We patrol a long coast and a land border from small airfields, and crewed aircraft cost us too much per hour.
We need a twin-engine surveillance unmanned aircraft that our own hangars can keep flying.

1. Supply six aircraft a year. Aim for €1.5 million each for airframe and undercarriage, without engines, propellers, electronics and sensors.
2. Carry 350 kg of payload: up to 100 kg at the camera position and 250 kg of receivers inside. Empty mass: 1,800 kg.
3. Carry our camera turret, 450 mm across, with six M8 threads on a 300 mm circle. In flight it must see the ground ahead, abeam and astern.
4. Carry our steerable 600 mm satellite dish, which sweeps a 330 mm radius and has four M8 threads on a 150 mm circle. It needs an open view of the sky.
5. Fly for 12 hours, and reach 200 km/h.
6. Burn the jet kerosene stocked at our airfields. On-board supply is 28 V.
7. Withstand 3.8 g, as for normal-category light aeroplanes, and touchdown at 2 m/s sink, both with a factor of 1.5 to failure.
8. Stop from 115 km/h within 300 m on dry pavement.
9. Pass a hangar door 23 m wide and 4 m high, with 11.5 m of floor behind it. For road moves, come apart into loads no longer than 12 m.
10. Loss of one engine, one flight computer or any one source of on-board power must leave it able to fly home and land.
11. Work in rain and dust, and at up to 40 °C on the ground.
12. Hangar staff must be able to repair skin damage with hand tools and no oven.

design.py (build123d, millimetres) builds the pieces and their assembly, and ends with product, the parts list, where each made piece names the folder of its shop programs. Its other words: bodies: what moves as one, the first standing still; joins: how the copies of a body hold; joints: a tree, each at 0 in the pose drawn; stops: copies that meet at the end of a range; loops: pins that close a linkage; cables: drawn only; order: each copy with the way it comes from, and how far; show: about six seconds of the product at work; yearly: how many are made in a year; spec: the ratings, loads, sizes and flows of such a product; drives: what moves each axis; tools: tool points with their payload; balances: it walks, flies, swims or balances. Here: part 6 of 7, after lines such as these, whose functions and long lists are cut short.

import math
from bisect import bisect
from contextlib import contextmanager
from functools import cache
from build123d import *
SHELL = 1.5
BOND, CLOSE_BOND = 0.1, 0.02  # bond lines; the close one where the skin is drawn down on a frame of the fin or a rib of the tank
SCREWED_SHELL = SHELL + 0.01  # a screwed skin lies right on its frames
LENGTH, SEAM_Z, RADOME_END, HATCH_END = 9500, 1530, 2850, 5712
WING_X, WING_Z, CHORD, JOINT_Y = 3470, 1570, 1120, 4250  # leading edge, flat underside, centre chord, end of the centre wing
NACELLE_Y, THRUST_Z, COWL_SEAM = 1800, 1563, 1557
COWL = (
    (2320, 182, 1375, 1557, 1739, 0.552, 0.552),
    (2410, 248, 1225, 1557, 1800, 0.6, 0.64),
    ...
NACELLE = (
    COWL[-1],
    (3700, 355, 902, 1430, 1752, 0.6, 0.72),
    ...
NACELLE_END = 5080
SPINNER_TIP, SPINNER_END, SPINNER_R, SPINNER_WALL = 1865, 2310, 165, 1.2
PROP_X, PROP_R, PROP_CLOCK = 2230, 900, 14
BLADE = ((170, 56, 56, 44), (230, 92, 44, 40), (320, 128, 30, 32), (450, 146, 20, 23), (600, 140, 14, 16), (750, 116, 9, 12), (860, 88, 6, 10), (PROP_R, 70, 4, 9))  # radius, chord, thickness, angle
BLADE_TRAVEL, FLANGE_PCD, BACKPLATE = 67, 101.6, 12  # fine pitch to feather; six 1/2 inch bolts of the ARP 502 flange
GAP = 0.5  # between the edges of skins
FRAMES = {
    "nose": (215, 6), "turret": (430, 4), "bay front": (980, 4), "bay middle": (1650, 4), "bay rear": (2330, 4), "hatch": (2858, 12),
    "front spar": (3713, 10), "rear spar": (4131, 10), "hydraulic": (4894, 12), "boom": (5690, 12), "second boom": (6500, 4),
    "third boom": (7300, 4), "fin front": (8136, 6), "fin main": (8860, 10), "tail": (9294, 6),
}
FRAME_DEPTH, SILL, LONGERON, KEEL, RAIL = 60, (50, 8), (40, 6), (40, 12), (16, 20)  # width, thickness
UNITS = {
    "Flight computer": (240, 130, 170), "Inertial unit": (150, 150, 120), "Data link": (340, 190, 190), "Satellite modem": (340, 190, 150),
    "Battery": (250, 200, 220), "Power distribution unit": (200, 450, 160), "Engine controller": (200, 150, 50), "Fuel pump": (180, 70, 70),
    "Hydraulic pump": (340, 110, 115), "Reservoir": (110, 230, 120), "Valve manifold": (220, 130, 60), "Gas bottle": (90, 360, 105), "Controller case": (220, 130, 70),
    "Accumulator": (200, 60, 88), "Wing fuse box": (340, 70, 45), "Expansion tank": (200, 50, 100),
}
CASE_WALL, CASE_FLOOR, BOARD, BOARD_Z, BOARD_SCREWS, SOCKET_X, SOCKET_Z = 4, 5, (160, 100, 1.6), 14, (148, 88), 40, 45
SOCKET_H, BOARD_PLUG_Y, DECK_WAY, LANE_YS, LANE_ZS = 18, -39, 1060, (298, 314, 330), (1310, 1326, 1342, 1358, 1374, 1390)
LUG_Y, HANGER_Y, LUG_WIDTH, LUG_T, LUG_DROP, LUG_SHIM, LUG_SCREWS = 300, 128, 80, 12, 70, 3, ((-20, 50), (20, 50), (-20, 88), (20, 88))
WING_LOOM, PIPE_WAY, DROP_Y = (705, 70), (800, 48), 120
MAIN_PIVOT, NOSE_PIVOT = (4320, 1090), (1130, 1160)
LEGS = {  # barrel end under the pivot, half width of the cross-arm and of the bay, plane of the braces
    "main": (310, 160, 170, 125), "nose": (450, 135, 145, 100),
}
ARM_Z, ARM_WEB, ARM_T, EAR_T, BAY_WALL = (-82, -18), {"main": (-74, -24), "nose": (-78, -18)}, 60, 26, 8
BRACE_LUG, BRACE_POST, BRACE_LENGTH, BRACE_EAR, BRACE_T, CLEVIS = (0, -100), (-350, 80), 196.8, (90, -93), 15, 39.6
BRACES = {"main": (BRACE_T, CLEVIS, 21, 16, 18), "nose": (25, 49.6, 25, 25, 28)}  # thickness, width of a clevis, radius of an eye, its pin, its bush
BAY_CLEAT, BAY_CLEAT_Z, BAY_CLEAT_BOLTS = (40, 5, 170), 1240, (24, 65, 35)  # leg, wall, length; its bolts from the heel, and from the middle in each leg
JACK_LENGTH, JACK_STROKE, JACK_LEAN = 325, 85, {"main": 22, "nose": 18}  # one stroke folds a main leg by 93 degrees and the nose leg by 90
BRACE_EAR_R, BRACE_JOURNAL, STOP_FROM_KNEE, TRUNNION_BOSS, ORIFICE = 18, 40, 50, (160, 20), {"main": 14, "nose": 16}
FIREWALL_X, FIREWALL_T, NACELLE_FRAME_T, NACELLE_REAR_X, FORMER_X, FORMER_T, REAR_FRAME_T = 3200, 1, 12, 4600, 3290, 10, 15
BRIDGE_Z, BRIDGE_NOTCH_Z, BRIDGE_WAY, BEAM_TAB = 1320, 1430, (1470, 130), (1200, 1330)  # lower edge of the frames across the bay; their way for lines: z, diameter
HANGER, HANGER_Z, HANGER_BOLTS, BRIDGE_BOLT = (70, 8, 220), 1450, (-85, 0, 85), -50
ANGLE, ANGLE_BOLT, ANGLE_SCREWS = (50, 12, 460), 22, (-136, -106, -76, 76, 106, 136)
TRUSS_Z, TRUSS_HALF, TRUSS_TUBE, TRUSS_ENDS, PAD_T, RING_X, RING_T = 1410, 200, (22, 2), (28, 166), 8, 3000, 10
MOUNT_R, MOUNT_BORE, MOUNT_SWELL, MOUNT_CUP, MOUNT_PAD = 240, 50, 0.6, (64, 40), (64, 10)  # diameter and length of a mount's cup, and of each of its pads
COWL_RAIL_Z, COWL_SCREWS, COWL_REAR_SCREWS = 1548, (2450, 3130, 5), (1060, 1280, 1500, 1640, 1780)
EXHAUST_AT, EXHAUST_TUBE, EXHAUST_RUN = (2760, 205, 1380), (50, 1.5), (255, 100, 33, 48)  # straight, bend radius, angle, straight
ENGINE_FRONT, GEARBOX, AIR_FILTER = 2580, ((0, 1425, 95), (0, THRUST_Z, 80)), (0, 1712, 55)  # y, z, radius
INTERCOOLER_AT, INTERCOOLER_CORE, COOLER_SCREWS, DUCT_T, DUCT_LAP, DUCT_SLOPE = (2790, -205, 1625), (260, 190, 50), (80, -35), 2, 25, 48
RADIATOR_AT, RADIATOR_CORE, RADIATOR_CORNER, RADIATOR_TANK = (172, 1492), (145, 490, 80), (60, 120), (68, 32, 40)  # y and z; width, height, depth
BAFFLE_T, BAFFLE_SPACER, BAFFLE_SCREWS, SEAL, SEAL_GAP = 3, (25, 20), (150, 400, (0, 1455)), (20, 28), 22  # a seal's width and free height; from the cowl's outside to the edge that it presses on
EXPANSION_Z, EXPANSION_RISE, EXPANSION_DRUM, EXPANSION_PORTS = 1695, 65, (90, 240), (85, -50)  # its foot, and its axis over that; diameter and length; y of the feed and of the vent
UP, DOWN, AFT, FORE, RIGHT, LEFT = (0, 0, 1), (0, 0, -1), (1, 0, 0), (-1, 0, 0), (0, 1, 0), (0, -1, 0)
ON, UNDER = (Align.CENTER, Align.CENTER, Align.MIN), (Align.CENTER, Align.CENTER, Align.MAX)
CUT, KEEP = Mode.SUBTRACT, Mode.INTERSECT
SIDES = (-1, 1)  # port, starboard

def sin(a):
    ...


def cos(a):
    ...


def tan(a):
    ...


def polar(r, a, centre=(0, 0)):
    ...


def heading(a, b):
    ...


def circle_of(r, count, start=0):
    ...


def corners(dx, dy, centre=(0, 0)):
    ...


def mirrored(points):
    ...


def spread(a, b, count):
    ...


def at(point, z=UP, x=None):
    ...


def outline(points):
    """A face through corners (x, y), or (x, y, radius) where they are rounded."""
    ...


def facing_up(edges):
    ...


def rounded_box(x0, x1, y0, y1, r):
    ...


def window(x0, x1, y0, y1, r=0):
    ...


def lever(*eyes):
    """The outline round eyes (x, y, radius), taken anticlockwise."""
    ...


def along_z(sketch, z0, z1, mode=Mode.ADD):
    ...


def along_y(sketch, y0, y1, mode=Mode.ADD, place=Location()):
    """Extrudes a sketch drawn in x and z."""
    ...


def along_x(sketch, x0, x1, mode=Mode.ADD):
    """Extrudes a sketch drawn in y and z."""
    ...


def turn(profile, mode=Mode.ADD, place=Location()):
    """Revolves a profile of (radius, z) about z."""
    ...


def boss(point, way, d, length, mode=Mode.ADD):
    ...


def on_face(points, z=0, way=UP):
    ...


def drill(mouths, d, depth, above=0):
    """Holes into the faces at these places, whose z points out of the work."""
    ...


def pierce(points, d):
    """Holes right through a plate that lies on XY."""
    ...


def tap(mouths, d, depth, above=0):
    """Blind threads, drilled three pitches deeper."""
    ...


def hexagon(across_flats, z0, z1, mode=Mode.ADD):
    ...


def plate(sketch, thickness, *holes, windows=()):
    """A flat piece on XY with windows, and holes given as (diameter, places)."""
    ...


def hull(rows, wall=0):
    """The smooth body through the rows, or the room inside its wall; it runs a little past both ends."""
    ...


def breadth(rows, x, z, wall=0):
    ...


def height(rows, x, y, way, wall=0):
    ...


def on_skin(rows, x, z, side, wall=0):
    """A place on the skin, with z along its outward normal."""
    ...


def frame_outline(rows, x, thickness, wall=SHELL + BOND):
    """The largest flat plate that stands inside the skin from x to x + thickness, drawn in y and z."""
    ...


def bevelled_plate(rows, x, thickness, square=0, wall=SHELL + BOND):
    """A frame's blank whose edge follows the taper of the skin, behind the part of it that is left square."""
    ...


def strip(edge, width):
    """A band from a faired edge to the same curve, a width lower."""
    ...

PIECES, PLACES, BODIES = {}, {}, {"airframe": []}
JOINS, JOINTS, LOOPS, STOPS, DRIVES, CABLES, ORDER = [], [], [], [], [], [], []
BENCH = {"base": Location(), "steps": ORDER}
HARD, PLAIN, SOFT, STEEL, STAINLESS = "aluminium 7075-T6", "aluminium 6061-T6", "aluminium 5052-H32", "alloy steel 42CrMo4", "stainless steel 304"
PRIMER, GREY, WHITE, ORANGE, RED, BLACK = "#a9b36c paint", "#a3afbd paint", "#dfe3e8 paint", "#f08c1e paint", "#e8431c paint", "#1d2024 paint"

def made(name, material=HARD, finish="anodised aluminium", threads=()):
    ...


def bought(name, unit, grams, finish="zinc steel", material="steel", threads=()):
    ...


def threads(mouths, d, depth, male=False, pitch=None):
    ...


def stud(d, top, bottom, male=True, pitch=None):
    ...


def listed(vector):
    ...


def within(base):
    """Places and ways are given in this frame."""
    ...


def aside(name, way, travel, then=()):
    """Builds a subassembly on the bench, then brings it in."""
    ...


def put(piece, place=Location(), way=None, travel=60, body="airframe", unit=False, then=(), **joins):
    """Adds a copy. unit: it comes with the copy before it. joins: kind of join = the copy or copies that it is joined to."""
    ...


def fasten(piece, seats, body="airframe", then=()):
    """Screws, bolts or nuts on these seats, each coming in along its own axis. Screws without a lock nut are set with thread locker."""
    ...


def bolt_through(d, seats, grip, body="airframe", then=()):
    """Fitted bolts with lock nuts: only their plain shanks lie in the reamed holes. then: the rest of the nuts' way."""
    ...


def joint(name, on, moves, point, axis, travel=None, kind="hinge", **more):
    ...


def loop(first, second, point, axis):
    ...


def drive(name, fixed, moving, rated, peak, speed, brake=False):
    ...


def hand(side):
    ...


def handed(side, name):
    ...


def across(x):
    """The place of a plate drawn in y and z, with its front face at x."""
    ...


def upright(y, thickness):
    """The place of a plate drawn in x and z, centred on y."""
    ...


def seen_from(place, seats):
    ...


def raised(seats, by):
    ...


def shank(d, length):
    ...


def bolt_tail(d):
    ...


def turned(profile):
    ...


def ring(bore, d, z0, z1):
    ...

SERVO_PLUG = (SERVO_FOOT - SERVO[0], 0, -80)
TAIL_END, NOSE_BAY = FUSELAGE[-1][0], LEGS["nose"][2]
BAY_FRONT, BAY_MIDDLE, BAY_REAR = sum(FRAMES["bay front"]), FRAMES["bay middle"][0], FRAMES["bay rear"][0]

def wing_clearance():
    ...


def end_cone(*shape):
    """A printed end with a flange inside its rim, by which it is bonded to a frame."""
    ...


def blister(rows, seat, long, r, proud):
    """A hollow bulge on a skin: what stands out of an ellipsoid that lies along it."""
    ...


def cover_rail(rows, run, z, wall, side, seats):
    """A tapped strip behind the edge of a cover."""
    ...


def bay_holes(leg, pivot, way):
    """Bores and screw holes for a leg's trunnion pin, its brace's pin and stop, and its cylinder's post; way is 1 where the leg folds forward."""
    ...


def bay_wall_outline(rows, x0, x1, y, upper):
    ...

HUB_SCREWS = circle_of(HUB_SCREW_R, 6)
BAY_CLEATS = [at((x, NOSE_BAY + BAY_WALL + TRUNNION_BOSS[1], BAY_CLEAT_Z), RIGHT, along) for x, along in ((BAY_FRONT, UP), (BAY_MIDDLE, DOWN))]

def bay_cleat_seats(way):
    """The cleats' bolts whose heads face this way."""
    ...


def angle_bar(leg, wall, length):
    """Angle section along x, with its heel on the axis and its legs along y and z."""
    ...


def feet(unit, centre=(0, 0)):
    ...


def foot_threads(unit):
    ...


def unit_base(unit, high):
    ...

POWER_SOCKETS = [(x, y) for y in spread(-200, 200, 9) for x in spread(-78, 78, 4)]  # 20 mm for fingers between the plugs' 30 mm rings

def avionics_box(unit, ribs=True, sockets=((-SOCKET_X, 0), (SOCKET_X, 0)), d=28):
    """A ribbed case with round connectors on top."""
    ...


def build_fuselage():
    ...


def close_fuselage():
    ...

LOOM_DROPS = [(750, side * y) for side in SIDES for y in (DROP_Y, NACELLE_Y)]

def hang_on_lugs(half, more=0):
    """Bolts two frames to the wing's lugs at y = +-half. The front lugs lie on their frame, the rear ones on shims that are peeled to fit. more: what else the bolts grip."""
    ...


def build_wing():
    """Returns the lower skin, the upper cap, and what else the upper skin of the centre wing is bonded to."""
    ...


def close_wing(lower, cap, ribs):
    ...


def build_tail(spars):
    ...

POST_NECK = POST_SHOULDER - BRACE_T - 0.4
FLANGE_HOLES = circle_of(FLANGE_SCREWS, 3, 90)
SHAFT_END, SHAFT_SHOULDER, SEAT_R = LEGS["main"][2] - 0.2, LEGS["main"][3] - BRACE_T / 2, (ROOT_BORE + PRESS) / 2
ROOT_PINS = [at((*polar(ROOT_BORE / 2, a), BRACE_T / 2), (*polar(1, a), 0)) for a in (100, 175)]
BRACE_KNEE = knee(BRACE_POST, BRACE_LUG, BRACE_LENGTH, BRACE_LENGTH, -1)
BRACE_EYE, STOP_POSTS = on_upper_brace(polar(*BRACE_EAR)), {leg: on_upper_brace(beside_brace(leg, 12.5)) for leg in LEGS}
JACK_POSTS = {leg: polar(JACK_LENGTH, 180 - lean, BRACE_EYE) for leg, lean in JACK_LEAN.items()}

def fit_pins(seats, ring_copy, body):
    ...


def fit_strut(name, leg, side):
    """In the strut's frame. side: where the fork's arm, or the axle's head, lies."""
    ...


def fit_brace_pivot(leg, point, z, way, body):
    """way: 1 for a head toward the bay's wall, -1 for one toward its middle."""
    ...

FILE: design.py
def fit_braces(name, leg, planes):
    """Drawn in the plane in which the leg folds, with z across the bay. planes: the z of each brace, the cylinder's first."""
    body, upper, jack, rod, post = name + " leg", name + " upper brace", name + " cylinder", name + " cylinder rod", JACK_POSTS[leg]
    lowers = dict(zip(planes, (name + " lower brace", name + " second brace")))
    link = lambda a, b, z: Pos(*a, z) * Rot(0, 0, heading(a, b))
    thick, named = BRACES[leg][0], lambda piece: piece if leg == "main" else "Nose " + piece.lower()
    for z, lower in lowers.items():
        with aside(lower, FORE, 60):
            put(named("Brace bush"), Pos(*BRACE_LUG, z - thick / 2), UP, 30, lower, press=put(named("Lower brace"), link(BRACE_KNEE, BRACE_LUG, z) * Rot(90, 0, 0), body=lower))
        fit_brace_pivot(leg, BRACE_LUG, z, 1, body)
        joint(lower, body, lower, (*BRACE_LUG, z), UP)
    with aside(upper, FORE, 80):
        if leg == "main":
            shaft = put("Brace shaft", link(BRACE_POST, BRACE_KNEE, 0), body=upper)
            for k in SIDES:
                put("Shaft bush", at((*BRACE_POST, k * SHAFT_END), (0, 0, k)), (0, 0, k), 40, upper, press=shaft)
        for z in planes:
            place = link(BRACE_POST, BRACE_KNEE, z - thick / 2)
            if leg == "main":
                crank = put("Upper brace", place, (0, 0, z), 60, upper, press=shaft)
                fit_pins([place * seat for seat in ROOT_PINS], crank, upper)
            else:
                crank = put("Nose upper brace", place, body=upper)
                put("Brace root bush", place, UP, 30, upper, press=crank)
            put(named("Brace bush"), Pos(*BRACE_KNEE, z - thick / 2), UP, 30, upper, press=crank)
            if z == planes[0]:
                put("Brace bush", Pos(*BRACE_EYE, z - BRACE_T / 2), UP, 20, upper, press=crank)
    for z, lower in lowers.items():
        fit_brace_pivot(leg, BRACE_KNEE, z, -1, lower)
        loop(upper, lower, (*BRACE_KNEE, z), UP)
    z, lean = planes[0], -JACK_LEAN[leg]
    ram = put("Retraction cylinder", link(post, BRACE_EYE, z), FORE, 80, jack), put("Retraction rod", link(post, BRACE_EYE, z), body=rod, unit=True)
    fit_brace_pivot("main", BRACE_EYE, z, -1, rod)  # all three cylinders are alike
    joint(upper, "airframe", upper, (*BRACE_POST, z), UP)
    joint(jack, "airframe", jack, (*post, z), UP)
    joint(name + " retraction", jack, rod, (*polar(200, lean, post), z), (*polar(1, lean), 0), [0, JACK_STROKE], "slide")
    STOPS.extend({"joint": name + " retraction", "at": end, "between": list(ram)} for end in (0, JACK_STROKE))
    loop(rod, upper, (*BRACE_EYE, z), UP)
    drive(name + " retraction", *ram, 8600, 8800, 10, True)


def fit_hub_doubler(hub, wall):
    """Places are given from the nose leg's pivot."""
    thick = TRUNNION_BOSS[1]
    with within(Pos(-NOSE_PIVOT[0], 0, -NOSE_PIVOT[1])):
        put("Hub doubler", upright(NOSE_BAY + BAY_WALL + thick / 2, thick), RIGHT, 30, glue=wall)
        for place in BAY_CLEATS:
            put("Bay cleat", place, RIGHT, 30)
        for way, grip in ((RIGHT, thick + BAY_WALL), (AFT, FRAMES["bay front"][1]), (FORE, FRAMES["bay middle"][1])):
            bolt_through(8, bay_cleat_seats(way), BAY_CLEAT[1] + grip)
            BENCH["steps"][-1]["travel"] = bolt_tail(8) + 2
    with within(hub):
        put("Hub bolt", way=DOWN, travel=105)
        put("Nose axle nut", Pos(0, 0, thick), UP, 25)
        fasten("Screw M10x45", on_face(HUB_SCREWS, thick))


def fit_leg(name, leg, pivot, side, walls):
    """side: the side of the fork's arm; the cylinder lies on the other. The main legs fold forward, with a brace on each side, and the nose leg aft."""
    drop, _, bay, brace = LEGS[leg]
    way, braced = (1, (-side, side)) if leg == "main" else (-1, (-side,))
    wall = lambda point, k: at((way * point[0], k * (bay + BAY_WALL), point[1]), (0, k, 0), (-k, 0, 0))
    with within(pivot):
        with aside(name + " gear", DOWN, 700):
            with within(Pos(0, 0, -drop)):
                fit_strut(name, leg, side)
            with within(at((0, 0, 0), (0, -way, 0), (way, 0, 0))):
                fit_braces(name, leg, [-way * k * brace for k in braced])
            if leg == "nose":
                put("Brace hub", wall(BRACE_POST, -side), (0, -side, 0), 25)
        if leg == "nose":
            fit_hub_doubler(wall(BRACE_POST, 1), walls[1])
        for k in SIDES:
            with within(wall((0, 0), k)):
                if leg == "main" or k == side:
                    put("Trunnion boss", way=UP, travel=30, glue=walls[k > 0])
                put("Trunnion pin", Pos(0, 0, TRUNNION_BOSS[1]), UP, 70)
                fasten("Screw M6x35", on_face(FLANGE_HOLES, TRUNNION_BOSS[1] + 8))
        pins = [("Brace pin", BRACE_POST, k) for k in SIDES if leg == "main"] + [("Brace stop", STOP_POSTS[leg], k) for k in braced]
        for piece, point, k in pins:
            with within(wall(point, k)):
                put(piece, way=UP, travel=85)
                fasten("Screw M6x16", on_face(FLANGE_HOLES, 8))
        with within(wall(JACK_POSTS[leg], -side)):
            put("Trunnion boss", way=UP, travel=30, glue=walls[side < 0])
            with within(Pos(0, 0, TRUNNION_BOSS[1])):
                put("Cylinder post", way=UP, travel=105)
                fasten("Screw M6x35", on_face(FLANGE_HOLES, 8))
                fasten("Lock nut M12", [at((0, 0, POST_NECK), DOWN)])
        joint(name + " leg", "airframe", name + " leg", (0, 0, 0), (0, way, 0))


# ======== Nacelles and power plants: both are alike, drawn about their centre plane
MAIN_BAY, COWL_END, BEAM_X = LEGS["main"][2], COWL[-1][0], FIREWALL_X + NACELLE_FRAME_T
TRUSS_FEET = corners(2 * TRUSS_HALF, 2 * TRUSS_HALF, (0, TRUSS_Z))
MOUNTS = [polar(MOUNT_R, a, (0, TRUSS_Z)) for a in (0, 90, 180, 270)]
ON_FIREWALL = (("Engine controller", 0, TRUSS_Z), ("Fuel pump", 0, 1080), ("Expansion tank", 0, EXPANSION_Z))
FIREWALL_Z, FIREWALL_WAYS = 1530, {"fuel": (110, 12), "spill": (70, 12), "controller": (-15, 7), "return": (-55, 12), "feeder": (-110, 12)}  # y, and the line that fills its grommet
BRIDGE_XS = (FRAMES["front spar"][0], FRAMES["rear spar"][0])
SHELL_SCREWS = {FORMER_X: (1060, 1270, 1480, 1660), BRIDGE_XS[1]: (1020, 1190, 1360, 1520), NACELLE_REAR_X: (1010, 1170, 1360, 1510)}
FORMERS = {FORMER_X: (FORMER_T, 5), BRIDGE_XS[1]: (FORMER_T, 6), NACELLE_REAR_X: (REAR_FRAME_T, 12)}  # thickness, and where the screws enter, which lean with the skin
COWL_REAR_SEATS = [on_skin(COWL, FIREWALL_X + NACELLE_FRAME_T / 2, z, side) for z in COWL_REAR_SCREWS for side in SIDES]
SCOOP = ((2610, 110, 1572, 1665, 1768, 0.7, 0.8), (2780, 98, 1580, 1665, 1752, 0.65, 0.75), (2960, 58, 1610, 1665, 1715, 0.6, 0.6))
SCOOP_Y = -272


def cowl_seats(side):
    return [on_skin(COWL, x, COWL_SEAM + 6.5, side) for x in spread(*COWL_SCREWS)]


def cowl(way):
    with BuildPart() as half:
        add(hull(COWL))
        add(hull(COWL, SHELL), mode=CUT)
        along_y(window(COWL[0][0], COWL_END - GAP, *sorted((COWL_SEAM + way * GAP / 2, COWL_SEAM + way * 800))), -500, 500, KEEP)
        drill([seat for seat in COWL_REAR_SEATS + cowl_seats(-1) + cowl_seats(1) if way * (seat.position.Z - COWL_SEAM) > 0], 5.5, 5, 5)
        if way > 0:
            along_y(outline(SIDE_INLET), -500, 0, CUT)
        else:
            for notch in COWL_NOTCHES.values():
                along_y(outline(notch), -500, 500, CUT)
            drill([EXHAUST_WAY], EXHAUST_HOLE, 30, 10)
    return half.part


SIDE_INLET = rounded_box(2675, 2825, 1620, 1705, 25)
EXHAUST_WAY, EXHAUST_HOLE = on_skin(COWL, 2776, 1086, 1), 116
COWL_NOTCHES = {  # seen from the side
    "chin inlet": [(2300, 1170), (2478, 1170, 3), (2404, 1255, 10), (2300, 1255)],
    "slit": [(2300, 1315), (2362, 1315, 2), (2346, 1345, 5), (2300, 1345)],
    "air outlet": [(2860, 900), (3160, 900), *((x, round(height(COWL, x, 135, -1, SHELL)), 3) for x in (3160, 2860))],
}


@made("Upper cowl", SOFT, GREY)
def make_upper_cowl():
    return cowl(1)


@made("Lower cowl", SOFT, GREY)
def make_lower_cowl():
    return cowl(-1)


@made("Port cowl rail", PLAIN)
def make_port_cowl_rail():
    return cover_rail(COWL, COWL_SCREWS, COWL_RAIL_Z, SHELL, -1, cowl_seats(-1))


@made("Starboard cowl rail", PLAIN)
def make_starboard_cowl_rail():
    return cover_rail(COWL, COWL_SCREWS, COWL_RAIL_Z, SHELL, 1, cowl_seats(1))


@made("Intercooler scoop", "PA12", GREY)
def make_intercooler_scoop():
    with BuildPart() as scoop:
        with Locations((0, SCOOP_Y, 0)):
            add(hull(SCOOP))
            add(hull(SCOOP, 4), mode=CUT)
        add(hull(COWL, -BOND), mode=CUT)
    return scoop.part


@made("Alternator blister", "PA12", GREY)
def make_alternator_blister():
    return blister(COWL, on_skin(COWL, 2570, 1350, -1), 185, 70, 42)


@made("Turbo blister", "PA12", GREY)
def make_turbo_blister():
    return blister(COWL, on_skin(COWL, 2720, 1420, 1), 185, 120, 75)


def shell_seats(xs, sides=SIDES):
    return [on_skin(NACELLE, x + FORMERS[x][1], z, side) for x in xs for z in SHELL_SCREWS[x] for side in sides]


def nacelle_shell(side):
    """Screwed on, so that the leg's pins can be reached."""
    with BuildPart() as shell:
        add(hull(NACELLE))
        add(hull(NACELLE, SHELL), mode=CUT)
        along_y(outline([(COWL_END, 800), (NACELLE[-1][0] - GAP, 800), (NACELLE[-1][0] - GAP, WING_Z - GAP), (4330, WING_Z - GAP), (4330, WING_Z + 20), (WING_X + 170, WING_Z + 20), (WING_X + 170, 2000), (COWL_END, 2000)]),
                *sorted((side * GAP / 2, side * 500)), KEEP)
        along_y(wing_clearance(), -500, 500, CUT)
        along_y(strip([(x, height(NACELLE, max(x, COWL_END), MAIN_BAY, -1, SHELL)) for x in spread(COWL_END - 0.1, MAIN_PIVOT[0] + 110, 30)], 300), -500, 500, CUT)
        drill(shell_seats(SHELL_SCREWS, [side]), 5.5, 5, 5)
    return shell.part


@made("Port nacelle shell", SOFT, GREY)
def make_port_nacelle_shell():
    return nacelle_shell(-1)


@made("Starboard nacelle shell", SOFT, GREY)
def make_starboard_nacelle_shell():
    return nacelle_shell(1)


@made("Nacelle cone", "PA12", GREY)
def make_nacelle_cone():
    return end_cone(NACELLE[-1][1] - 0.5, NACELLE_END - NACELLE[-1][0], 4, 0.45, 0.36)


@made("Nacelle front frame")
def make_nacelle_front_frame():
    openings = [window(-160, 160, 1020, 1730, 50), window(-305, -240, 1330, 1620, 30), window(240, 305, 1330, 1620, 30)]
    with BuildPart() as ring_frame:
        add(plate(frame_outline(COWL, FIREWALL_X, NACELLE_FRAME_T, SCREWED_SHELL), NACELLE_FRAME_T, (12.5, TRUSS_FEET), windows=openings))
        tap(seen_from(across(FIREWALL_X), COWL_REAR_SEATS), 5, 14)
    return ring_frame.part


@made("Firewall", STAINLESS, "stainless steel")
def make_firewall():
    screws = [point for unit, *centre in ON_FIREWALL for point in feet(unit, centre)]
    return plate(frame_outline(COWL, FIREWALL_X - FIREWALL_T, FIREWALL_T, SHELL + GAP), FIREWALL_T, (12.5, TRUSS_FEET), (5.5, screws), (20, [(y, FIREWALL_Z) for y, _ in FIREWALL_WAYS.values()]))


def former(x, keep, *holes, windows=(), sides=SIDES):
    """A frame inside the nacelle's shells, tapped for their screws."""
    with BuildPart() as web:
        add(plate(frame_outline(NACELLE, x, FORMERS[x][0], SCREWED_SHELL) & keep, FORMERS[x][0], *holes, windows=windows))
        tap(seen_from(across(x), shell_seats([x], sides)), 5, 14)
    return web.part


def beam_slots(z0, z1, wide=BAY_WALL):
    return [window(*sorted((side * (MAIN_BAY - BOND), side * (MAIN_BAY + wide + BOND))), z0, z1) for side in SIDES]


REAR_FRAME_SEATS, REAR_FRAME_SQUARE = seen_from(across(NACELLE_REAR_X), shell_seats([NACELLE_REAR_X])), 7.5


@made("Nacelle rear frame")
def make_nacelle_rear_frame():
    with BuildPart() as ring_frame:
        bevelled_plate(NACELLE, NACELLE_REAR_X, REAR_FRAME_T, REAR_FRAME_SQUARE, SCREWED_SHELL)
        for opening in (window(-140, 140, 1050, 1475, 110), *beam_slots(BEAM_TAB[0] - BOND, BEAM_TAB[1] + BOND, BAY_WALL + 3)):
            along_z(opening, 0, REAR_FRAME_T, CUT)
        tap(REAR_FRAME_SEATS, 5, 14)
    return ring_frame.part


@made("Nacelle end frame")
def make_nacelle_end_frame():
    return plate(frame_outline(NACELLE, NACELLE[-1][0] - 4, 4), 4, (270, [(0, NACELLE[-1][3])]))


@made("Nacelle tail web")
def make_nacelle_tail_web():
    xs = spread(NACELLE_REAR_X + REAR_FRAME_T, NACELLE[-1][0] - 4, 10)
    low, high = (Edge.make_spline([Vector(x, height(NACELLE, x, KEEL[1] / 2, way, SHELL + BOND / 2)) for x in xs]) for way in SIDES)
    shape = facing_up([low, high, Edge.make_line(low @ 0, high @ 0), Edge.make_line(low @ 1, high @ 1)])
    return plate(shape, KEEL[1], windows=[outline([(4630, 1020, 30), (4850, 1095, 30), (4850, 1385, 30), (4630, 1495, 30)])])


def front_former(side):
    holes = [(side * y, z) for y, z in ((250, 1210), (260, 1340), (262, 1470), (260, 1600))]
    return former(FORMER_X, window(*sorted((side * (MAIN_BAY + BAY_WALL), side * 500)), 0, 1720), (90, holes), sides=[side])


@made("Front former")
def make_front_former():
    return front_former(1)


@made("Port front former")
def make_port_front_former():
    return front_former(-1)


BRIDGE_HOLES = (16, [(side * HANGER_Y, WING_Z - LUG_DROP) for side in SIDES]), (16, [(side * HANGER_Y, HANGER_Z + BRIDGE_BOLT) for side in SIDES]), (BRIDGE_WAY[1], [(0, BRIDGE_WAY[0])])


@made("Rear former")
def make_rear_former():
    """An arch over the bay, hung on the rear spar; its legs back both beams against the wheel's side load."""
    openings = [window(-MAIN_BAY, MAIN_BAY, 0, BRIDGE_Z), *beam_slots(0, BRIDGE_NOTCH_Z)]
    return former(BRIDGE_XS[1], window(-500, 500, 0, WING_Z - 1), *BRIDGE_HOLES, (60, [(side * 245, z) for side in SIDES for z in (1130, 1250)]), windows=openings)


@made("Nacelle bridge")
def make_nacelle_bridge():
    """Ties the beams under the front spar."""
    return plate(window(BOND - MAIN_BAY, MAIN_BAY - BOND, HANGER_Z - HANGER[2] / 2, WING_Z - 1, 5), FORMER_T, *BRIDGE_HOLES)


def hanger_bolts(x):
    return [(x - MAIN_BAY + HANGER_Y, HANGER_Z + z) for z in HANGER_BOLTS]


@made("Nacelle beam")
def make_nacelle_beam():
    """It is left whole ahead of the cylinder's post, which bends it."""
    end, (front, back) = NACELLE_REAR_X, (BRIDGE_XS[1] - BOND, BRIDGE_XS[1] + FORMER_T + BOND)
    tab = [(end, BEAM_TAB[0]), (end + REAR_FRAME_T, BEAM_TAB[0]), (end + REAR_FRAME_T, BEAM_TAB[1]), (end, BEAM_TAB[1])]
    notch = [(back, BRIDGE_NOTCH_Z + 40), (back, BRIDGE_NOTCH_Z), (front, BRIDGE_NOTCH_Z), (front, WING_Z - 1)]
    shape = bay_wall_outline(NACELLE, BEAM_X, end, MAIN_BAY + 1, [*tab, (end, 1400), *notch, (BEAM_X, WING_Z - 1)])
    openings = [window(3340, 3540, 1350, 1490, 60), window(3735, 3900, 1040, 1470, 60), window(3950, 4030, 1260, 1470, 35)]
    holes = (12.5, [(BEAM_X + 30, TRUSS_Z + s) for s in ANGLE_SCREWS]), (12, [point for x in BRIDGE_XS for point in hanger_bolts(x)])
    return plate(shape, BAY_WALL, *bay_holes("main", MAIN_PIVOT, 1), *holes, windows=openings)


HANGER_BEAM_SEATS = on_face([(x, MAIN_BAY - HANGER_Y) for x in HANGER_BOLTS], 0, DOWN)
HANGER_BRIDGE_SEATS = [at((side * BRIDGE_BOLT, 0, MAIN_BAY - HANGER_Y), LEFT) for side in SIDES]


@made("Hanger angle")
def make_hanger_angle():
    """Takes a beam's load to a wing lug, through fitted bolts in shear."""
    with BuildPart() as bar:
        angle_bar(*HANGER)
        drill(HANGER_BEAM_SEATS, 12, HANGER[1])
        drill(HANGER_BRIDGE_SEATS, 16, HANGER[1])
    return bar.part


@made("Beam angle")
def make_beam_angle():
    with BuildPart() as bar:
        angle_bar(*ANGLE)
        drill(on_face([(side * TRUSS_HALF, ANGLE_BOLT) for side in SIDES], ANGLE[1]), 12.5, ANGLE[1])
        drill([at((x, 0, 30), LEFT) for x in ANGLE_SCREWS], 12, ANGLE[1])
    return bar.part


WELDED = "structural steel S355"
PAD_X = FIREWALL_X - FIREWALL_T - PAD_T
TUBE_RUN = Vector(PAD_X - RING_X - RING_T, TRUSS_ENDS[1] - TRUSS_ENDS[0], 0)
TUBE_MITRE = heading((0, 0), tuple(TUBE_RUN))


@made("Mount ring", WELDED, WHITE)
def make_mount_ring():
    shape = outline([(*polar(MOUNT_R + 75, a, (0, TRUSS_Z)), 70) for a in (0, 90, 180, 270)])
    opening = outline([(*polar(MOUNT_R - 10, a, (0, TRUSS_Z)), 140) for a in (0, 90, 180, 270)])
    vents = [tuple(place.position)[1:] for place in tube_places()]
    return plate(shape, RING_T, (MOUNT_BORE, MOUNTS), (4, vents), windows=[opening])


def tube_places():
    return [Pos(RING_X + RING_T, 0, TRUSS_Z) * Rot(a, 0, 0) * Pos(0, 0, TRUSS_HALF) * Rot(flip, 0, 0) * Pos(0, TRUSS_ENDS[0], 0) * Rot(0, 0, TUBE_MITRE) for a in (0, 90, 180, 270) for flip in (0, 180)]


@made("Truss tube", WELDED, WHITE)
def make_truss_tube():
    d, wall = TRUSS_TUBE
    with BuildPart() as tube:
        turn(ring(d - 2 * wall, d, -20, TUBE_RUN.length + 20), place=at((0, 0, 0), AFT))
        along_z(Rot(0, 0, -TUBE_MITRE) * window(0, TUBE_RUN.X, -50, 300), -d, d, KEEP)
    return tube.part


@made("Truss foot", WELDED, WHITE)
def make_truss_foot():
    return turned(ring(12.5, 112, 0, PAD_T))


@made("Mount cup", WELDED, WHITE)
def make_mount_cup():
    return turned(ring(MOUNT_BORE, MOUNT_CUP[0], 0, MOUNT_CUP[1]))


@bought("Engine mount", "half of a centre-bonded snubbing engine mount for a 50 mm socket, with steel sleeve and washer, M12, 70 Shore; a pair gives 2400 N/mm across and 3000 along", 190, "black rubber", "steel")
def make_engine_mount():
    """A pair is clamped in each cup, so that the rubber is in compression whichever way it is loaded, and the engine stays captive without it.
    Its spigot is drawn at its free size, and swells into the bore as it is clamped. At 3.8 g the engine sinks by 1 mm at the ring and by 4.5 mm at the baffle."""
    (d, pad), r, half = MOUNT_PAD, (MOUNT_BORE - MOUNT_SWELL) / 2, (MOUNT_CUP[1] + RING_T) / 2
    return turned([(6.1, -half), (r - 2, -half), (r, 2 - half), (r, 0), (d / 2 - 1, 0), (d / 2 - 1, pad - 3), (d / 2, pad - 3), (d / 2, pad), (6.1, pad)])


ENGINE_UNIT = "aero diesel engine 2178 cc, four cylinders, 180 hp at 3900 rpm, with air filter, turbocharger, 1.69:1 gearbox, governor, starter and 28 V 2.5 kW alternator"
ENGINE_REAR = RING_X - MOUNT_CUP[1] - MOUNT_PAD[1]
ENGINE_SEATS = [at((ENGINE_REAR, y, z), AFT) for y, z in MOUNTS]
INTERCOOLER, EXHAUST = at(INTERCOOLER_AT, LEFT, AFT), at(EXHAUST_AT, DOWN, AFT)
COOLER_HOLES, EXHAUST_HOLES = mirrored([COOLER_SCREWS]), [(0, -42), (0, 42)]
BAFFLE_X, BAFFLE_SEATS = ENGINE_FRONT - BAFFLE_SPACER[1] - BAFFLE_T, [at((ENGINE_FRONT, y, z), FORE) for y, z in corners(*BAFFLE_SCREWS)]
ACCESSORY_SEATS = BAFFLE_SEATS + [place * seat for place, holes in ((INTERCOOLER, COOLER_HOLES), (EXHAUST, EXHAUST_HOLES)) for seat in on_face(holes)]


@bought("Engine", ENGINE_UNIT, 190000, "#7b8085 paint", "aluminium", threads(ENGINE_SEATS, 12, 40) + threads(ACCESSORY_SEATS, 8, 14))
def make_engine():
    front = ENGINE_FRONT
    with BuildPart() as engine:
        along_x(outline([(-95, 1150, 20), (95, 1150, 20), (135, 1330, 30), (135, 1450, 30), (95, 1520), (95, 1690), (-95, 1690), (-95, 1520), (-135, 1450, 30), (-135, 1330, 30)]), front, ENGINE_REAR - 15)
        along_x(window(-80, 80, 1660, 1755, 28), front + 15, ENGINE_REAR - 50)  # cam cover
        along_x(lever(*GEARBOX), 2450, front)  # reduction gearbox
        boss((front + 20, *AIR_FILTER[:2]), FORE, 2 * AIR_FILTER[2], 140)  # air filter, and its trunk to the turbocharger
        along_x(lever((*AIR_FILTER[:2], 30), (EXHAUST_AT[1], 1490, 30)), front + 12, front + 52)
        turn([(0, 0), (70, 0), (42, 70), (0, 70)], place=at((2450, 0, THRUST_Z), FORE))
        for x in spread(front + 55, ENGINE_REAR - 90, 4):  # injectors, inlet and exhaust runners
            boss((x, 0, 1750), UP, 24, 28)
            boss((x, -150, 1630), RIGHT, 40, 300)
        for side in SIDES:
            boss((front + 25, side * 150, 1630), AFT, 60, 290)
        along_y(window(INTERCOOLER_AT[0] - 100, INTERCOOLER_AT[0] + 100, *(INTERCOOLER_AT[2] + COOLER_SCREWS[1] + z for z in (-20, 20)), 8), INTERCOOLER_AT[1], -90)
        turn([(0, -95), (45, -95), (45, -70), (78, -70, 22), (78, -20, 22), (35, -20), (35, 5), (72, 5, 22), (72, 65, 22), (0, 65)], place=at((EXHAUST_AT[0] - 35, EXHAUST_AT[1], 1490), AFT))  # turbocharger
        boss((EXHAUST_AT[0], 170, 1500), UP, 44, 125)
        along_z(window(EXHAUST_AT[0] - 26, EXHAUST_AT[0] + 26, EXHAUST_AT[1] - 80, EXHAUST_AT[1] + 55, 12), EXHAUST_AT[2], 1450)
        boss((front + 5, -180, 1370), AFT, 125, 160)  # alternator
        boss((front + 180, -150, 1280), AFT, 85, 150)  # starter
        along_x(window(-MOUNT_R, MOUNT_R, TRUSS_Z - 28, TRUSS_Z + 28), ENGINE_REAR - 45, ENGINE_REAR - 5)
        for seat in ENGINE_SEATS:
            boss(seat.position, FORE, 78, 50)
        drill(ENGINE_SEATS, 12, 40)
        drill(ACCESSORY_SEATS, 8, 14)
        drill([EXHAUST], 46, 40)
        turn([(0, 0), (30, 0), (30, 60), (40, 60), (40, 80), (0, 80)], CUT, at((2380, 0, THRUST_Z), AFT))
    return engine.part


# The cowl's nose is a plenum, closed by a baffle with seals all round: ram air can leave it only through the two radiators and the air filter.
# The scoop feeds the intercooler through a sealed duct. Both streams end in the engine bay, which the outlet under the cowl keeps at the pressure outside
TANK_PORTS = [((RADIATOR_TANK[0] - RADIATOR_CORE[0]) / 2, end * (RADIATOR_CORE[1] + RADIATOR_TANK[1]) / 2) for end in SIDES]
RADIATOR_SEATS = on_face([(x + side * (RADIATOR_TANK[0] / 2 - 10), y) for x, y in TANK_PORTS for side in SIDES], 0, DOWN)
RADIATORS = [at((BAFFLE_X, side * RADIATOR_AT[0], RADIATOR_AT[1]), FORE, (0, side, 0)) for side in SIDES]


def cooler_core(face, deep, tubes, finned, middle=0):
    extrude(face, amount=deep)
    reach = face.bounding_box().max.Y - 14
    with Locations(*[(middle, y, deep) for y in spread(-reach, reach, tubes)]):
        Box(finned, 5, 8, mode=CUT)


def radiator_face(inset=0):
    (x, y), (u, v) = (size / 2 - inset for size in RADIATOR_CORE[:2]), RADIATOR_CORNER
    return outline([(*corner, 4) for corner in ((-x, -y), (x - u, -y), (x, v - y), (x, y - v), (x - u, y), (-x, y))])


@bought("Radiator", "aluminium coolant radiator, core 490 x 145 x 80 with two corners cut, filled", 7000, BLACK, "aluminium", threads(RADIATOR_SEATS, 6, 16))
def make_radiator():
    with BuildPart() as radiator:
        cooler_core(radiator_face(), RADIATOR_CORE[2], 9, RADIATOR_TANK[0] - 12, TANK_PORTS[0][0])
        with Locations(*TANK_PORTS):
            Box(*RADIATOR_TANK, align=ON)
        drill(RADIATOR_SEATS, 6, 16)
    return radiator.part


@made("Baffle spacer", PLAIN)
def make_baffle_spacer():
    return turned(ring(9, BAFFLE_SPACER[0], 0, BAFFLE_SPACER[1]))


@made("Radiator baffle", PLAIN)
def make_radiator_baffle():
    y, z = RADIATOR_AT
    under = lambda seats: [tuple((place * seat).position)[1:] for place in RADIATORS for seat in seats]
    openings = [lever(*((u, v, r + GAP) for u, v, r in GEARBOX)), *(Pos(side * y, z) * Rot(0, 0, 180 * (side < 0)) * radiator_face(2) for side in SIDES)]
    holes = (9, corners(*BAFFLE_SCREWS)), (6.6, under(RADIATOR_SEATS)), (28, under(on_face(TANK_PORTS))), (2 * (AIR_FILTER[2] + GAP), [AIR_FILTER[:2]])
    return plate(frame_outline(COWL, BAFFLE_X, BAFFLE_T, SEAL_GAP), BAFFLE_T, *holes, windows=openings)


def cowl_seal(view, y0, y1):
    """Bonded inside the cowl, and drawn at its free height. view: its run, seen from the side."""
    with BuildPart() as seal:
        along_y(view, y0, y1)
        add(hull(COWL, SHELL + BOND / 2), mode=KEEP)
        add(hull(COWL, SHELL + SEAL[1]), mode=CUT)
    return seal.part


def sponge(name, length):
    return bought(name, f"EPDM sponge sealing strip {SEAL[0]} x {SEAL[1]}, 130 C, {length} mm long", round(0.09 * length), "black rubber", "foam rubber EPDM")


BAFFLE_SEAL_XS = [BAFFLE_X + (BAFFLE_T + side * SEAL[0]) / 2 for side in SIDES]


@sponge("Upper baffle seal", 880)
def make_upper_baffle_seal():
    return cowl_seal(window(*BAFFLE_SEAL_XS, COWL_RAIL_Z + RAIL[1], 2000), -500, 500)


@sponge("Lower baffle seal", 1200)
def make_lower_baffle_seal():
    return cowl_seal(window(*BAFFLE_SEAL_XS, 900, COWL_RAIL_Z), -500, 500)


CORE_XS, CORE_ZS = ([INTERCOOLER_AT[k] + side * size / 2 for side in SIDES] for k, size in zip((0, 2), INTERCOOLER_CORE))
CORE_FACE = INTERCOOLER_AT[1] - INTERCOOLER_CORE[2]
DUCT_HOLES = [(CORE_FACE + DUCT_LAP / 2, z - side * 30) for side, z in zip(SIDES, CORE_ZS)]
DUCT_SEATS = [at((x, y, z), (side, 0, 0)) for side, x in zip(SIDES, CORE_XS) for y, z in DUCT_HOLES]
DUCT_FLOOR = at((0, CORE_FACE, CORE_ZS[0]), (0, -sin(DUCT_SLOPE), -cos(DUCT_SLOPE)), AFT)


@bought("Intercooler", "aluminium charge-air cooler 260 x 190 x 50", 5000, BLACK, "aluminium", threads(seen_from(INTERCOOLER, DUCT_SEATS), 5, 12))
def make_intercooler():
    long, high, deep = INTERCOOLER_CORE
    with BuildPart() as cooler:
        cooler_core(window(-long / 2, long / 2, -high / 2, high / 2, 2), deep, 9, 2 * COOLER_SCREWS[0] - 24)
        drill(on_face(COOLER_HOLES, deep), 9, deep)
        drill(seen_from(INTERCOOLER, DUCT_SEATS), 5, 12)
    return cooler.part


def duct_lip(x):
    """How far up its slope the duct's floor reaches at x."""
    reach = 0
    for _ in range(8):
        reach = (breadth(COWL, x, CORE_ZS[0] + reach * sin(DUCT_SLOPE), SEAL_GAP) + CORE_FACE) / cos(DUCT_SLOPE)
    return reach


def duct_end(x):
    low, high = CORE_ZS[0] - 2 * DUCT_T, CORE_ZS[1] + DUCT_T
    shape = outline([(CORE_FACE + DUCT_LAP, low), (CORE_FACE + DUCT_LAP, high), (CORE_FACE - (high - low) / tan(DUCT_SLOPE), high), (CORE_FACE, low)])
    return plate(shape & frame_outline(COWL, x, DUCT_T, SEAL_GAP), DUCT_T, (5.5, DUCT_HOLES))


@made("Duct front", SOFT, "aluminium")
def make_duct_front():
    return duct_end(CORE_XS[0] - DUCT_T)


@made("Duct back", SOFT, "aluminium")
def make_duct_back():
    return duct_end(CORE_XS[1])


def duct_wall(root, lip):
    """Between the duct's ends, from a straight edge on the core to one that follows the cowl."""
    edge = Edge.make_spline([Vector(x, lip(x)) for x in spread(*CORE_XS, 8)])
    rest = [edge @ 1, *((x, root) for x in reversed(CORE_XS)), edge @ 0]
    return plate(facing_up([edge, *(Edge.make_line(a, b) for a, b in zip(rest, rest[1:]))]), DUCT_T)


@made("Duct roof", SOFT, "aluminium")
def make_duct_roof():
    return duct_wall(CORE_FACE + DUCT_LAP, lambda x: -breadth(COWL, x, CORE_ZS[1], SEAL_GAP))


@made("Duct floor", SOFT, "aluminium")
def make_duct_floor():
    return duct_wall(0, duct_lip)


@sponge("Duct seal", 790)
def make_duct_seal():
    lips = [CORE_ZS[0] + duct_lip(x) * sin(DUCT_SLOPE) + DUCT_T for x in CORE_XS]
    mouth = lambda more: outline([(CORE_XS[0] - more, lips[0] - more), (CORE_XS[1] + more, lips[1] - more), (CORE_XS[1] + more, CORE_ZS[1] + more), (CORE_XS[0] - more, CORE_ZS[1] + more)])
    return cowl_seal(mouth(SEAL[0] / 2) - mouth(-SEAL[0] / 2), -500, 0)


@bought("Engine controller", "dual-channel digital engine controller 28 V 8 A", 2800, BLACK, "aluminium", foot_threads("Engine controller"))
def make_engine_controller():
    return avionics_box("Engine controller", False)


@bought("Fuel pump", "fuel pump 28 V 4 A with filter", 2200, "#c7a53c paint", "aluminium", foot_threads("Fuel pump"))
def make_fuel_pump():
    with BuildPart() as pump:
        unit_base("Fuel pump", 15)
        turn([(0, -100), (7, -100), (7, -80), (28, -80, 6), (28, 0), (22, 0), (22, 80, 6), (7, 80), (7, 100), (0, 100)], place=at((0, 0, 40), AFT))
    return pump.part


EXPANSION_R = EXPANSION_DRUM[0] / 2
EXPANSION_AXIS = Vector(0, -EXPANSION_RISE, UNITS["Expansion tank"][2] - EXPANSION_R)
EXPANSION_TAILS = [(EXPANSION_AXIS + Vector(x, 0, 0) + Vector(way) * (EXPANSION_R + 5), way) for x, way in zip(EXPANSION_PORTS, (RIGHT, UP))]


@bought("Expansion tank", "aluminium coolant expansion tank 1.5 l with 1.4 bar relief cap and bracket, half filled", 1400, "aluminium", "aluminium", foot_threads("Expansion tank"))
def make_expansion_tank():
    """The circuit is filled here, level with the radiators' top tanks; the air over the coolant takes its growth."""
    half = EXPANSION_DRUM[1] / 2
    with BuildPart() as tank:
        unit_base("Expansion tank", 15)
        along_x(lever((-15, 10, 8), (EXPANSION_AXIS.Y, EXPANSION_AXIS.Z, 25)), -half / 2, half / 2)
        turn([(0, -half), (EXPANSION_R, -half, 10), (EXPANSION_R, half, 10), (0, half)], place=at(EXPANSION_AXIS, AFT))
        boss(EXPANSION_AXIS, (0, -1, 1), 36, EXPANSION_R + 17)  # cap
        for end, way in EXPANSION_TAILS:
            boss(end, -Vector(way), 12, 10)
    return tank.part


@made("Exhaust flange", STAINLESS, "stainless steel")
def make_exhaust_flange():
    return plate(window(-36, 36, -56, 56, 24), 4, (9, EXHAUST_HOLES), (EXHAUST_TUBE[0] + 0.2, [(0, 0)]))

@made("Exhaust pipe", STAINLESS, "stainless steel")
def make_exhaust_pipe():
    first, radius, angle, last = EXHAUST_RUN
    bend = [polar(radius, 180 - a, (radius, first)) for a in (0, angle / 2, angle)]
    path = Wire([Edge.make_line((0, 0), bend[0]), Edge.make_three_point_arc(*bend), Edge.make_line(bend[2], polar(last, 90 - angle, bend[2]))])
    with BuildPart() as pipe:
        with BuildSketch():
            Circle(EXHAUST_TUBE[0] / 2)
            Circle(EXHAUST_TUBE[0] / 2 - EXHAUST_TUBE[1], mode=CUT)
        sweep(path=Plane.XZ * path)
    return pipe.part


# Propeller parts are drawn along z, forward from the engine's flange
PROP_UNIT = "three-blade constant-speed feathering propeller 1800 mm, with oil pitch cylinder"
FLANGE_BOLTS, BLADE_Z = circle_of(FLANGE_PCD / 2, 6, 30), SPINNER_END - PROP_X
BLADE_PLACES = [Rot(0, 0, 120 * k) * at((0, 0, BLADE_Z), AFT, RIGHT) for k in range(3)]
SPINNER_SEATS = [at((x, y, BACKPLATE / 2), (x, y, 0)) for x, y in circle_of(SPINNER_R, 6, 30)]


@bought("Propeller shaft", ENGINE_UNIT, 4000, "steel")
def make_propeller_shaft():
    with BuildPart() as shaft:
        turn([(0, -149.9), (39.9, -149.9), (39.9, -130.1), (29.96, -130.1), (29.96, -12), (66, -12), (66, 0), (28.5, 0), (28.5, BACKPLATE + 6), (0, BACKPLATE + 6)])
        pierce(FLANGE_BOLTS, 13)
    return shaft.part


@bought("Propeller hub", PROP_UNIT, 12000, "aluminium", "aluminium", threads(on_face(FLANGE_BOLTS, BACKPLATE, DOWN), 12.7, 22))
def make_propeller_hub():
    with BuildPart() as hub:
        turn([(28.55, BACKPLATE), (68, BACKPLATE), (68, 135, 10), (48, 135), (48, 230, 20), (0, 230), (0, BACKPLATE + 8), (28.55, BACKPLATE + 8)])
        for place in BLADE_PLACES:
            turn([(0, 30), (42, 30), (42, 118), (0, 118)], place=place)
        for place in BLADE_PLACES:
            turn([(0, 55), (34, 55), (34, 70), (28, 70), (28, 118), (0, 118)], CUT, place)
        drill(on_face(FLANGE_BOLTS, BACKPLATE, DOWN), 12.7, 22)
    return hub.part


@bought("Propeller blade", PROP_UNIT, 3200, "#5c636b paint", "carbon laminate")
def make_propeller_blade():
    with BuildPart() as blade:
        for r, chord, thick, angle in BLADE:
            with BuildSketch(Plane.XY.offset(r)):
                Ellipse(chord / 2 + 0.1, thick / 2, rotation=angle)
        loft()
        turn([(0, 55.1), (33.9, 55.1), (33.9, 69.95), (27.96, 69.95), (27.96, BLADE[0][0]), (0, BLADE[0][0])])
    return blade.part


@bought("Flange bolt", "propeller flange bolt AN8, 1/2-20 UNF x 42", 58, threads=stud(12.7, -18, -42))
def make_flange_bolt():
    with BuildPart() as bolt:
        turn([*shank(12.7, 42), (0, 0)])
        hexagon(19, 0, 8)
    return bolt.part


@made("Spinner backplate", PLAIN)
def make_spinner_backplate():
    with BuildPart() as disc:
        turn(ring(57.2, 2 * (SPINNER_R - SPINNER_WALL) - BOND, 0, BACKPLATE))
        pierce(FLANGE_BOLTS, 13)
        pierce(circle_of(112, 6), 64)
        tap(SPINNER_SEATS, 5, 14)
    return disc.part


def spinner_line(wall):
    """The spinner's meridian: a short cylinder, an ogive and a rounded tip."""
    long, straight, tip = SPINNER_END - SPINNER_TIP, 40, 16
    rise, fall = long - tip - straight, SPINNER_R - tip
    radius = (rise**2 + fall**2) / (2 * fall) + tip
    centre = (SPINNER_R - radius, straight)
    angle = heading(centre, (0, long - tip))
    return [Edge.make_line((SPINNER_R - wall, 0), (SPINNER_R - wall, straight)), Edge.make_three_point_arc(*(polar(radius - wall, a, centre) for a in (0, angle / 2, angle))),
            Edge.make_three_point_arc(*(polar(tip - wall, a, (0, long - tip)) for a in (angle, 60, 78)))]


BLADE_SLOT = 33


@made("Spinner", SOFT, "#c3ccd8 paint")
def make_spinner():
    outer, inner = spinner_line(0), spinner_line(SPINNER_WALL)
    with BuildPart() as cone:
        revolve(Plane.XZ * facing_up([*outer, Edge.make_line(outer[-1] @ 1, inner[-1] @ 1), *inner[::-1], Edge.make_line(inner[0] @ 0, outer[0] @ 0)]), axis=Axis.Z)
        for k in range(3):
            along_y(window(-BLADE_SLOT, BLADE_SLOT, -50, BLADE_Z + BLADE_SLOT, BLADE_SLOT - 0.05), 100, 200, CUT, Rot(0, 0, 120 * k - 90))
        drill(SPINNER_SEATS, 5.5, 4, 2)
    return cone.part


def fit_coolers(name):
    for seat in BAFFLE_SEATS:
        put("Baffle spacer", seat, FORE, 220)
    with aside(name + " radiators", FORE, 300):
        put("Radiator baffle", across(BAFFLE_X))
        for place in RADIATORS:
            put("Radiator", place, FORE)
            fasten("Screw M6x16", [place * seat for seat in raised(RADIATOR_SEATS, BAFFLE_T)])
    fasten("Screw M8x35", raised(BAFFLE_SEATS, BAFFLE_SPACER[1] + BAFFLE_T))
    put("Intercooler", INTERCOOLER, LEFT, 150)
    fasten("Screw M8x60", [INTERCOOLER * seat for seat in on_face(COOLER_HOLES, INTERCOOLER_CORE[2])])
    with aside(name + " duct", LEFT, 100):
        front = put("Duct front", across(CORE_XS[0] - DUCT_T))
        walls = [put("Duct roof", Pos(0, 0, CORE_ZS[1]), AFT, weld=front), put("Duct floor", DUCT_FLOOR, AFT, weld=front)]  # TIG
        put("Duct back", across(CORE_XS[1]), AFT, weld=walls)
    fasten("Button screw M5x12", raised(DUCT_SEATS, DUCT_T))


def fit_power_plant(side):
    name = hand(side)
    with aside(name + " truss", FORE, 150):
        mount_ring = put("Mount ring", across(RING_X))
        for y, z in MOUNTS:
            put("Mount cup", at((RING_X, y, z), FORE), FORE, weld=mount_ring)
        tubes = {put("Truss tube", place, AFT, weld=mount_ring): (place * Pos(TUBE_RUN.length, 0, 0)).position for place in tube_places()}  # TIG
        for y, z in TRUSS_FEET:
            put("Truss foot", at((PAD_X, y, z), AFT), AFT, weld=[tube for tube, end in tubes.items() if math.dist((end.Y, end.Z), (y, z)) < 60])
    fasten("Screw M12x50", [at((PAD_X, y, z), FORE) for y, z in TRUSS_FEET])
    fasten("Lock nut M12", [at((BEAM_X + ANGLE[1], y, z), AFT) for y, z in TRUSS_FEET])
    for x, way in ((RING_X - MOUNT_CUP[1], FORE), (RING_X + RING_T, AFT)):
        for y, z in MOUNTS:
            put("Engine mount", at((x, y, z), way), way, 30, then=[(0, y, z - TRUSS_Z)])
    flange, prop = at((SPINNER_END, 0, THRUST_Z), FORE, UP) * Rot(0, 0, -PROP_CLOCK if side < 0 else 45), name + " propeller"
    with aside(name + " engine", FORE, 150):
        engine, shaft = put("Engine"), put("Propeller shaft", flange, body=prop, unit=True)
        fit_coolers(name)
        with within(EXHAUST):
            with aside(name + " exhaust", UP, 300):
                put("Exhaust flange", way=DOWN, travel=20, weld=put("Exhaust pipe"))
            fasten("Screw M8x16", on_face(EXHAUST_HOLES, 4))
    for (y, z), way in zip(MOUNTS, (RIGHT, RIGHT, LEFT, LEFT)):
        fasten("Screw M12x100", [at((RING_X + RING_T + MOUNT_PAD[1], y, z), AFT)], then=[Vector(way) * 400])
    with within(flange):
        put("Spinner backplate", way=UP, travel=30, body=prop)
        hub = put("Propeller hub", way=UP, travel=30, body=prop)
        for k, place in enumerate(BLADE_PLACES, 1):
            blade = f"{name} blade {k}"
            drive(blade, hub, put("Propeller blade", place, body=blade, unit=True), 60, 100, 15)
            with within(place):
                joint(blade, prop, blade, (0, 0, 90), UP, [0, BLADE_TRAVEL])
        for k, seat in enumerate(on_face(FLANGE_BOLTS, -12, DOWN)):
            put("Flange bolt", seat, DOWN, 44, prop, unit=k > 0)
        put("Spinner", way=UP, travel=260, body=prop)
        fasten("Button screw M5x12", SPINNER_SEATS, prop)
        joint(prop, "airframe", prop, (0, 0, -100), UP)
        drive(prop, engine, shaft, 550, 555, 13800)
    with aside(name + " lower cowl", DOWN, 700):
        lower = put("Lower cowl")
        put("Lower baffle seal", way=UP, travel=480, glue=lower)
        for k in SIDES:
            put(handed(k, "cowl rail"), Pos(0, 0, COWL_RAIL_Z), UP, glue=lower)
        put("Alternator blister", way=LEFT, glue=lower)
        put("Turbo blister", way=RIGHT, glue=lower)
    with aside(name + " upper cowl", UP, 350):
        upper = put("Upper cowl")
        put("Intercooler scoop", way=LEFT, travel=100, glue=upper)
        for seal in ("Upper baffle seal", "Duct seal"):
            put(seal, way=DOWN, travel=300, glue=upper)
    fasten("Button screw M5x12", COWL_REAR_SEATS + cowl_seats(-1) + cowl_seats(1))


def build_nacelle(side):
    outside = MAIN_BAY + BAY_WALL
    with within(Pos(0, side * NACELLE_Y, 0)):
        with aside(hand(side) + " nacelle frame", DOWN, 400):
            rear = put("Nacelle rear frame", across(NACELLE_REAR_X))
            beams = [put("Nacelle beam", upright(k * (MAIN_BAY + BAY_WALL / 2), BAY_WALL), FORE, glue=rear) for k in SIDES]
            put("Rear former", across(BRIDGE_XS[1]), UP, 650, glue=beams)
            for k, beam in zip(SIDES, beams):
                place = at((BEAM_X, k * outside, TRUSS_Z), AFT, (0, 0, -k))
                put("Beam angle", place, (0, k, 0))
                fasten("Screw M12x20", [place * at((x, -BAY_WALL, 30), LEFT) for x in ANGLE_SCREWS])
                put("Port front former" if k < 0 else "Front former", across(FORMER_X), (0, k, 0), glue=beam)
                for x in BRIDGE_XS:
                    put("Hanger angle", at((x, k * MAIN_BAY, HANGER_Z), (0, -k, 0), (0, 0, k)), (0, -k, 0))
                    bolt_through(12, [at((u, k * outside, z), (0, k, 0)) for u, z in hanger_bolts(x)], BAY_WALL + HANGER[1])
            put("Nacelle bridge", across(BRIDGE_XS[0]), AFT)
            for x in BRIDGE_XS:
                bolt_through(16, [at((x + FORMER_T, y, z), AFT) for y, z in BRIDGE_HOLES[1][1]], FORMER_T + HANGER[1])
        hang_on_lugs(HANGER_Y, HANGER[1])
        put("Nacelle front frame", across(FIREWALL_X), FORE)
        with aside(hand(side) + " firewall", FORE, 60):
            firewall = put("Firewall", across(FIREWALL_X - FIREWALL_T))
            for y, d in FIREWALL_WAYS.values():
                put("Firewall grommet" if d == 12 else "Loom grommet", at((FIREWALL_X - FIREWALL_T, y, FIREWALL_Z), AFT), FORE, 10, snap=firewall)
            for unit, y, z in ON_FIREWALL:
                with within(at((FIREWALL_X - FIREWALL_T, y, z), FORE, RIGHT)):
                    put(unit, way=UP, travel=30)
                    fasten("Button screw M5x12", on_face(feet(unit), -FIREWALL_T, DOWN))
        fit_leg(hand(side) + " main", "main", Pos(MAIN_PIVOT[0], 0, MAIN_PIVOT[1]), side, beams)
        fit_power_plant(side)
        web = put("Nacelle tail web", upright(0, KEEL[1]), AFT, glue=rear)
        end = put("Nacelle end frame", across(NACELLE[-1][0] - 4), AFT, glue=web)
        for k in SIDES:
            put(handed(k, "nacelle shell"), way=(0, k, 0), travel=400, then=[(0, k * 530, 0), (-1600, 0, 0)])
        fasten("Button screw M5x12", shell_seats(SHELL_SCREWS))
        put("Nacelle cone", at((NACELLE[-1][0], 0, NACELLE[-1][3]), AFT), AFT, glue=end)


# ======== The aircraft
build_tail(build_fuselage())
CENTRE_WING = build_wing()
for SIDE in SIDES:
    build_nacelle(SIDE)
close_wing(*CENTRE_WING)
close_fuselage()


# ======== Cables, pipes and hoses. The lines to the swinging cylinders are braided stainless hose, the fuel hoses fire-sleeved; clips are left out
LOOM, FEEDER, RETURN, COAX, PIPE, HOSE = "#e8e6df plastic", "red rubber", "#23262b plastic", "#8a5a2b plastic", "stainless steel", "black rubber"
BRAID, STRANDS = "copper", [*circle_of(16, 7, 90), (0, 0), polar(8, 220)]  # the strands of the bundle that runs to each nacelle
LANES = {side: [(side * y, z) for z in LANE_ZS for y in LANE_YS] for side in SIDES}
OUTLETS = {side: sorted(POWER_SOCKETS[::-side][:len(POWER_SOCKETS) // 2], key=lambda p: (p[0], -abs(p[1]))) for side in SIDES}
PANEL_FRONT, PANEL_REAR = FRAMES["hydraulic"][0] - 50, FRAMES["hydraulic"][0] + 170


def cable(d, finish, *route):
    """Straight runs between corners, bent at over three diameters. A name in the route is the body that carries what follows."""
    body, stations, through = "airframe", [], []
    for item in route:
        if isinstance(item, str):
            body = item
        else:
            stations.append((body, Vector(item)))
    runs = [b[1] - a[1] for a, b in zip(stations, stations[1:])]
    for (body, corner), before, after in zip(stations[1:], runs, runs[1:]):
        reach = max(3.3 * d * tan(before.get_angle(after) / 2), 2)
        through += [[body, listed(corner + run.normalized() * way * reach), listed(run.normalized())] for run, way in ((before, -1), (after, 1))]
    first, last = ([stations[k][0], listed(stations[k][1]), listed(runs[k].normalized())] for k in (0, -1))
    CABLES.append({"d": d, "finish": finish, "through": [first, *through, last]})


def out_of(piece, number, point, way=UP, length=45):
    """A terminal of a copy, and the straight length that leaves it."""
    return [(PLACES[piece][number - 1] * Pos(Vector(point) + Vector(way) * s)).position for s in (0, length)]


def into(*terminal):
    return out_of(*terminal)[::-1]


def socket(unit, end, number=1, length=45):
    return unit, number, (end * SOCKET_X, 0, UNITS[unit][2] + SOCKET_H), UP, length


def outlet(side):
    x, y = OUTLETS[side].pop(0)
    return out_of("Power distribution unit", 1, (x, y, UNITS["Power distribution unit"][2] + SOCKET_H), UP, 85 + x / 3.5)


def servo_plug(name, length=28):
    piece, _, number = next(d for d in DRIVES if d["joint"] == name)["by"][0].rpartition("-")
    return piece, int(number), (SERVO_PLUG[0] - 12, 0, SERVO_PLUG[2]), FORE, length


def trunk(side, *xs):
    """The next free lane along a side of the fuselage; it steps in and down beside the nose bay."""
    y, z = LANES[side].pop(0)
    return [(x, y, z) if x > BAY_REAR else (x, y - side * 50, z - 50) for x in xs]


def nose_trunk(side, end):
    return trunk(side, PANEL_REAR, RADOME_END - 100, BAY_REAR - 40, end)


def to_nacelle(side, strand):
    """From the hydraulic panel up into the wing, behind its rear spar, and down into a nacelle."""
    u, v = STRANDS[strand]
    drop = lambda y, z: (WING_X + LOOM_DROPS[0][0] + u, side * (y + v), z)
    x, z = WING_X + PIPE_WAY[0] + u, WING_Z + PIPE_WAY[1] + v
    return [*trunk(side, PANEL_REAR, 4420), drop(DROP_Y, 1440), drop(DROP_Y, z), (x, side * 380, z), (x, side * 1600, z), drop(NACELLE_Y, z), drop(NACELLE_Y, 1500 + v)]


def through_bridge(side, number, y, z):
    """Forward through the way in the front (0) or rear (1) frame across a nacelle's bay."""
    return [(BRIDGE_XS[number] + x, side * NACELLE_Y + y, BRIDGE_WAY[0] + z) for x in (25, -30)]


def into_bay(side, strand):
    u, v = STRANDS[strand]
    *route, (x, y, _) = to_nacelle(side, strand)
    return [*route, (x, y, BRIDGE_WAY[0] - u), through_bridge(side, 1, side * v, -u)[1]]


def manifold_port(side, k):
    return out_of("Valve manifold", 1, (side * UNITS["Valve manifold"][0] / 2, 24 * k - 48, 25), (side, 0, 0), 25) + out_of("Valve manifold", 1, (side * 135, 24 * k - 48, 25), UP, 175)[1:]


def cylinder_port(number, x):
    return into("Retraction cylinder", number, (x, 30, 0), RIGHT, 50)


def lock_lead(side, y):
    return out_of("Valve manifold", 1, (side * 95, y, 40), UP, 110)


def lock_switch(number):
    return into("Retraction cylinder", number, (155, 18, 0), RIGHT, 60)
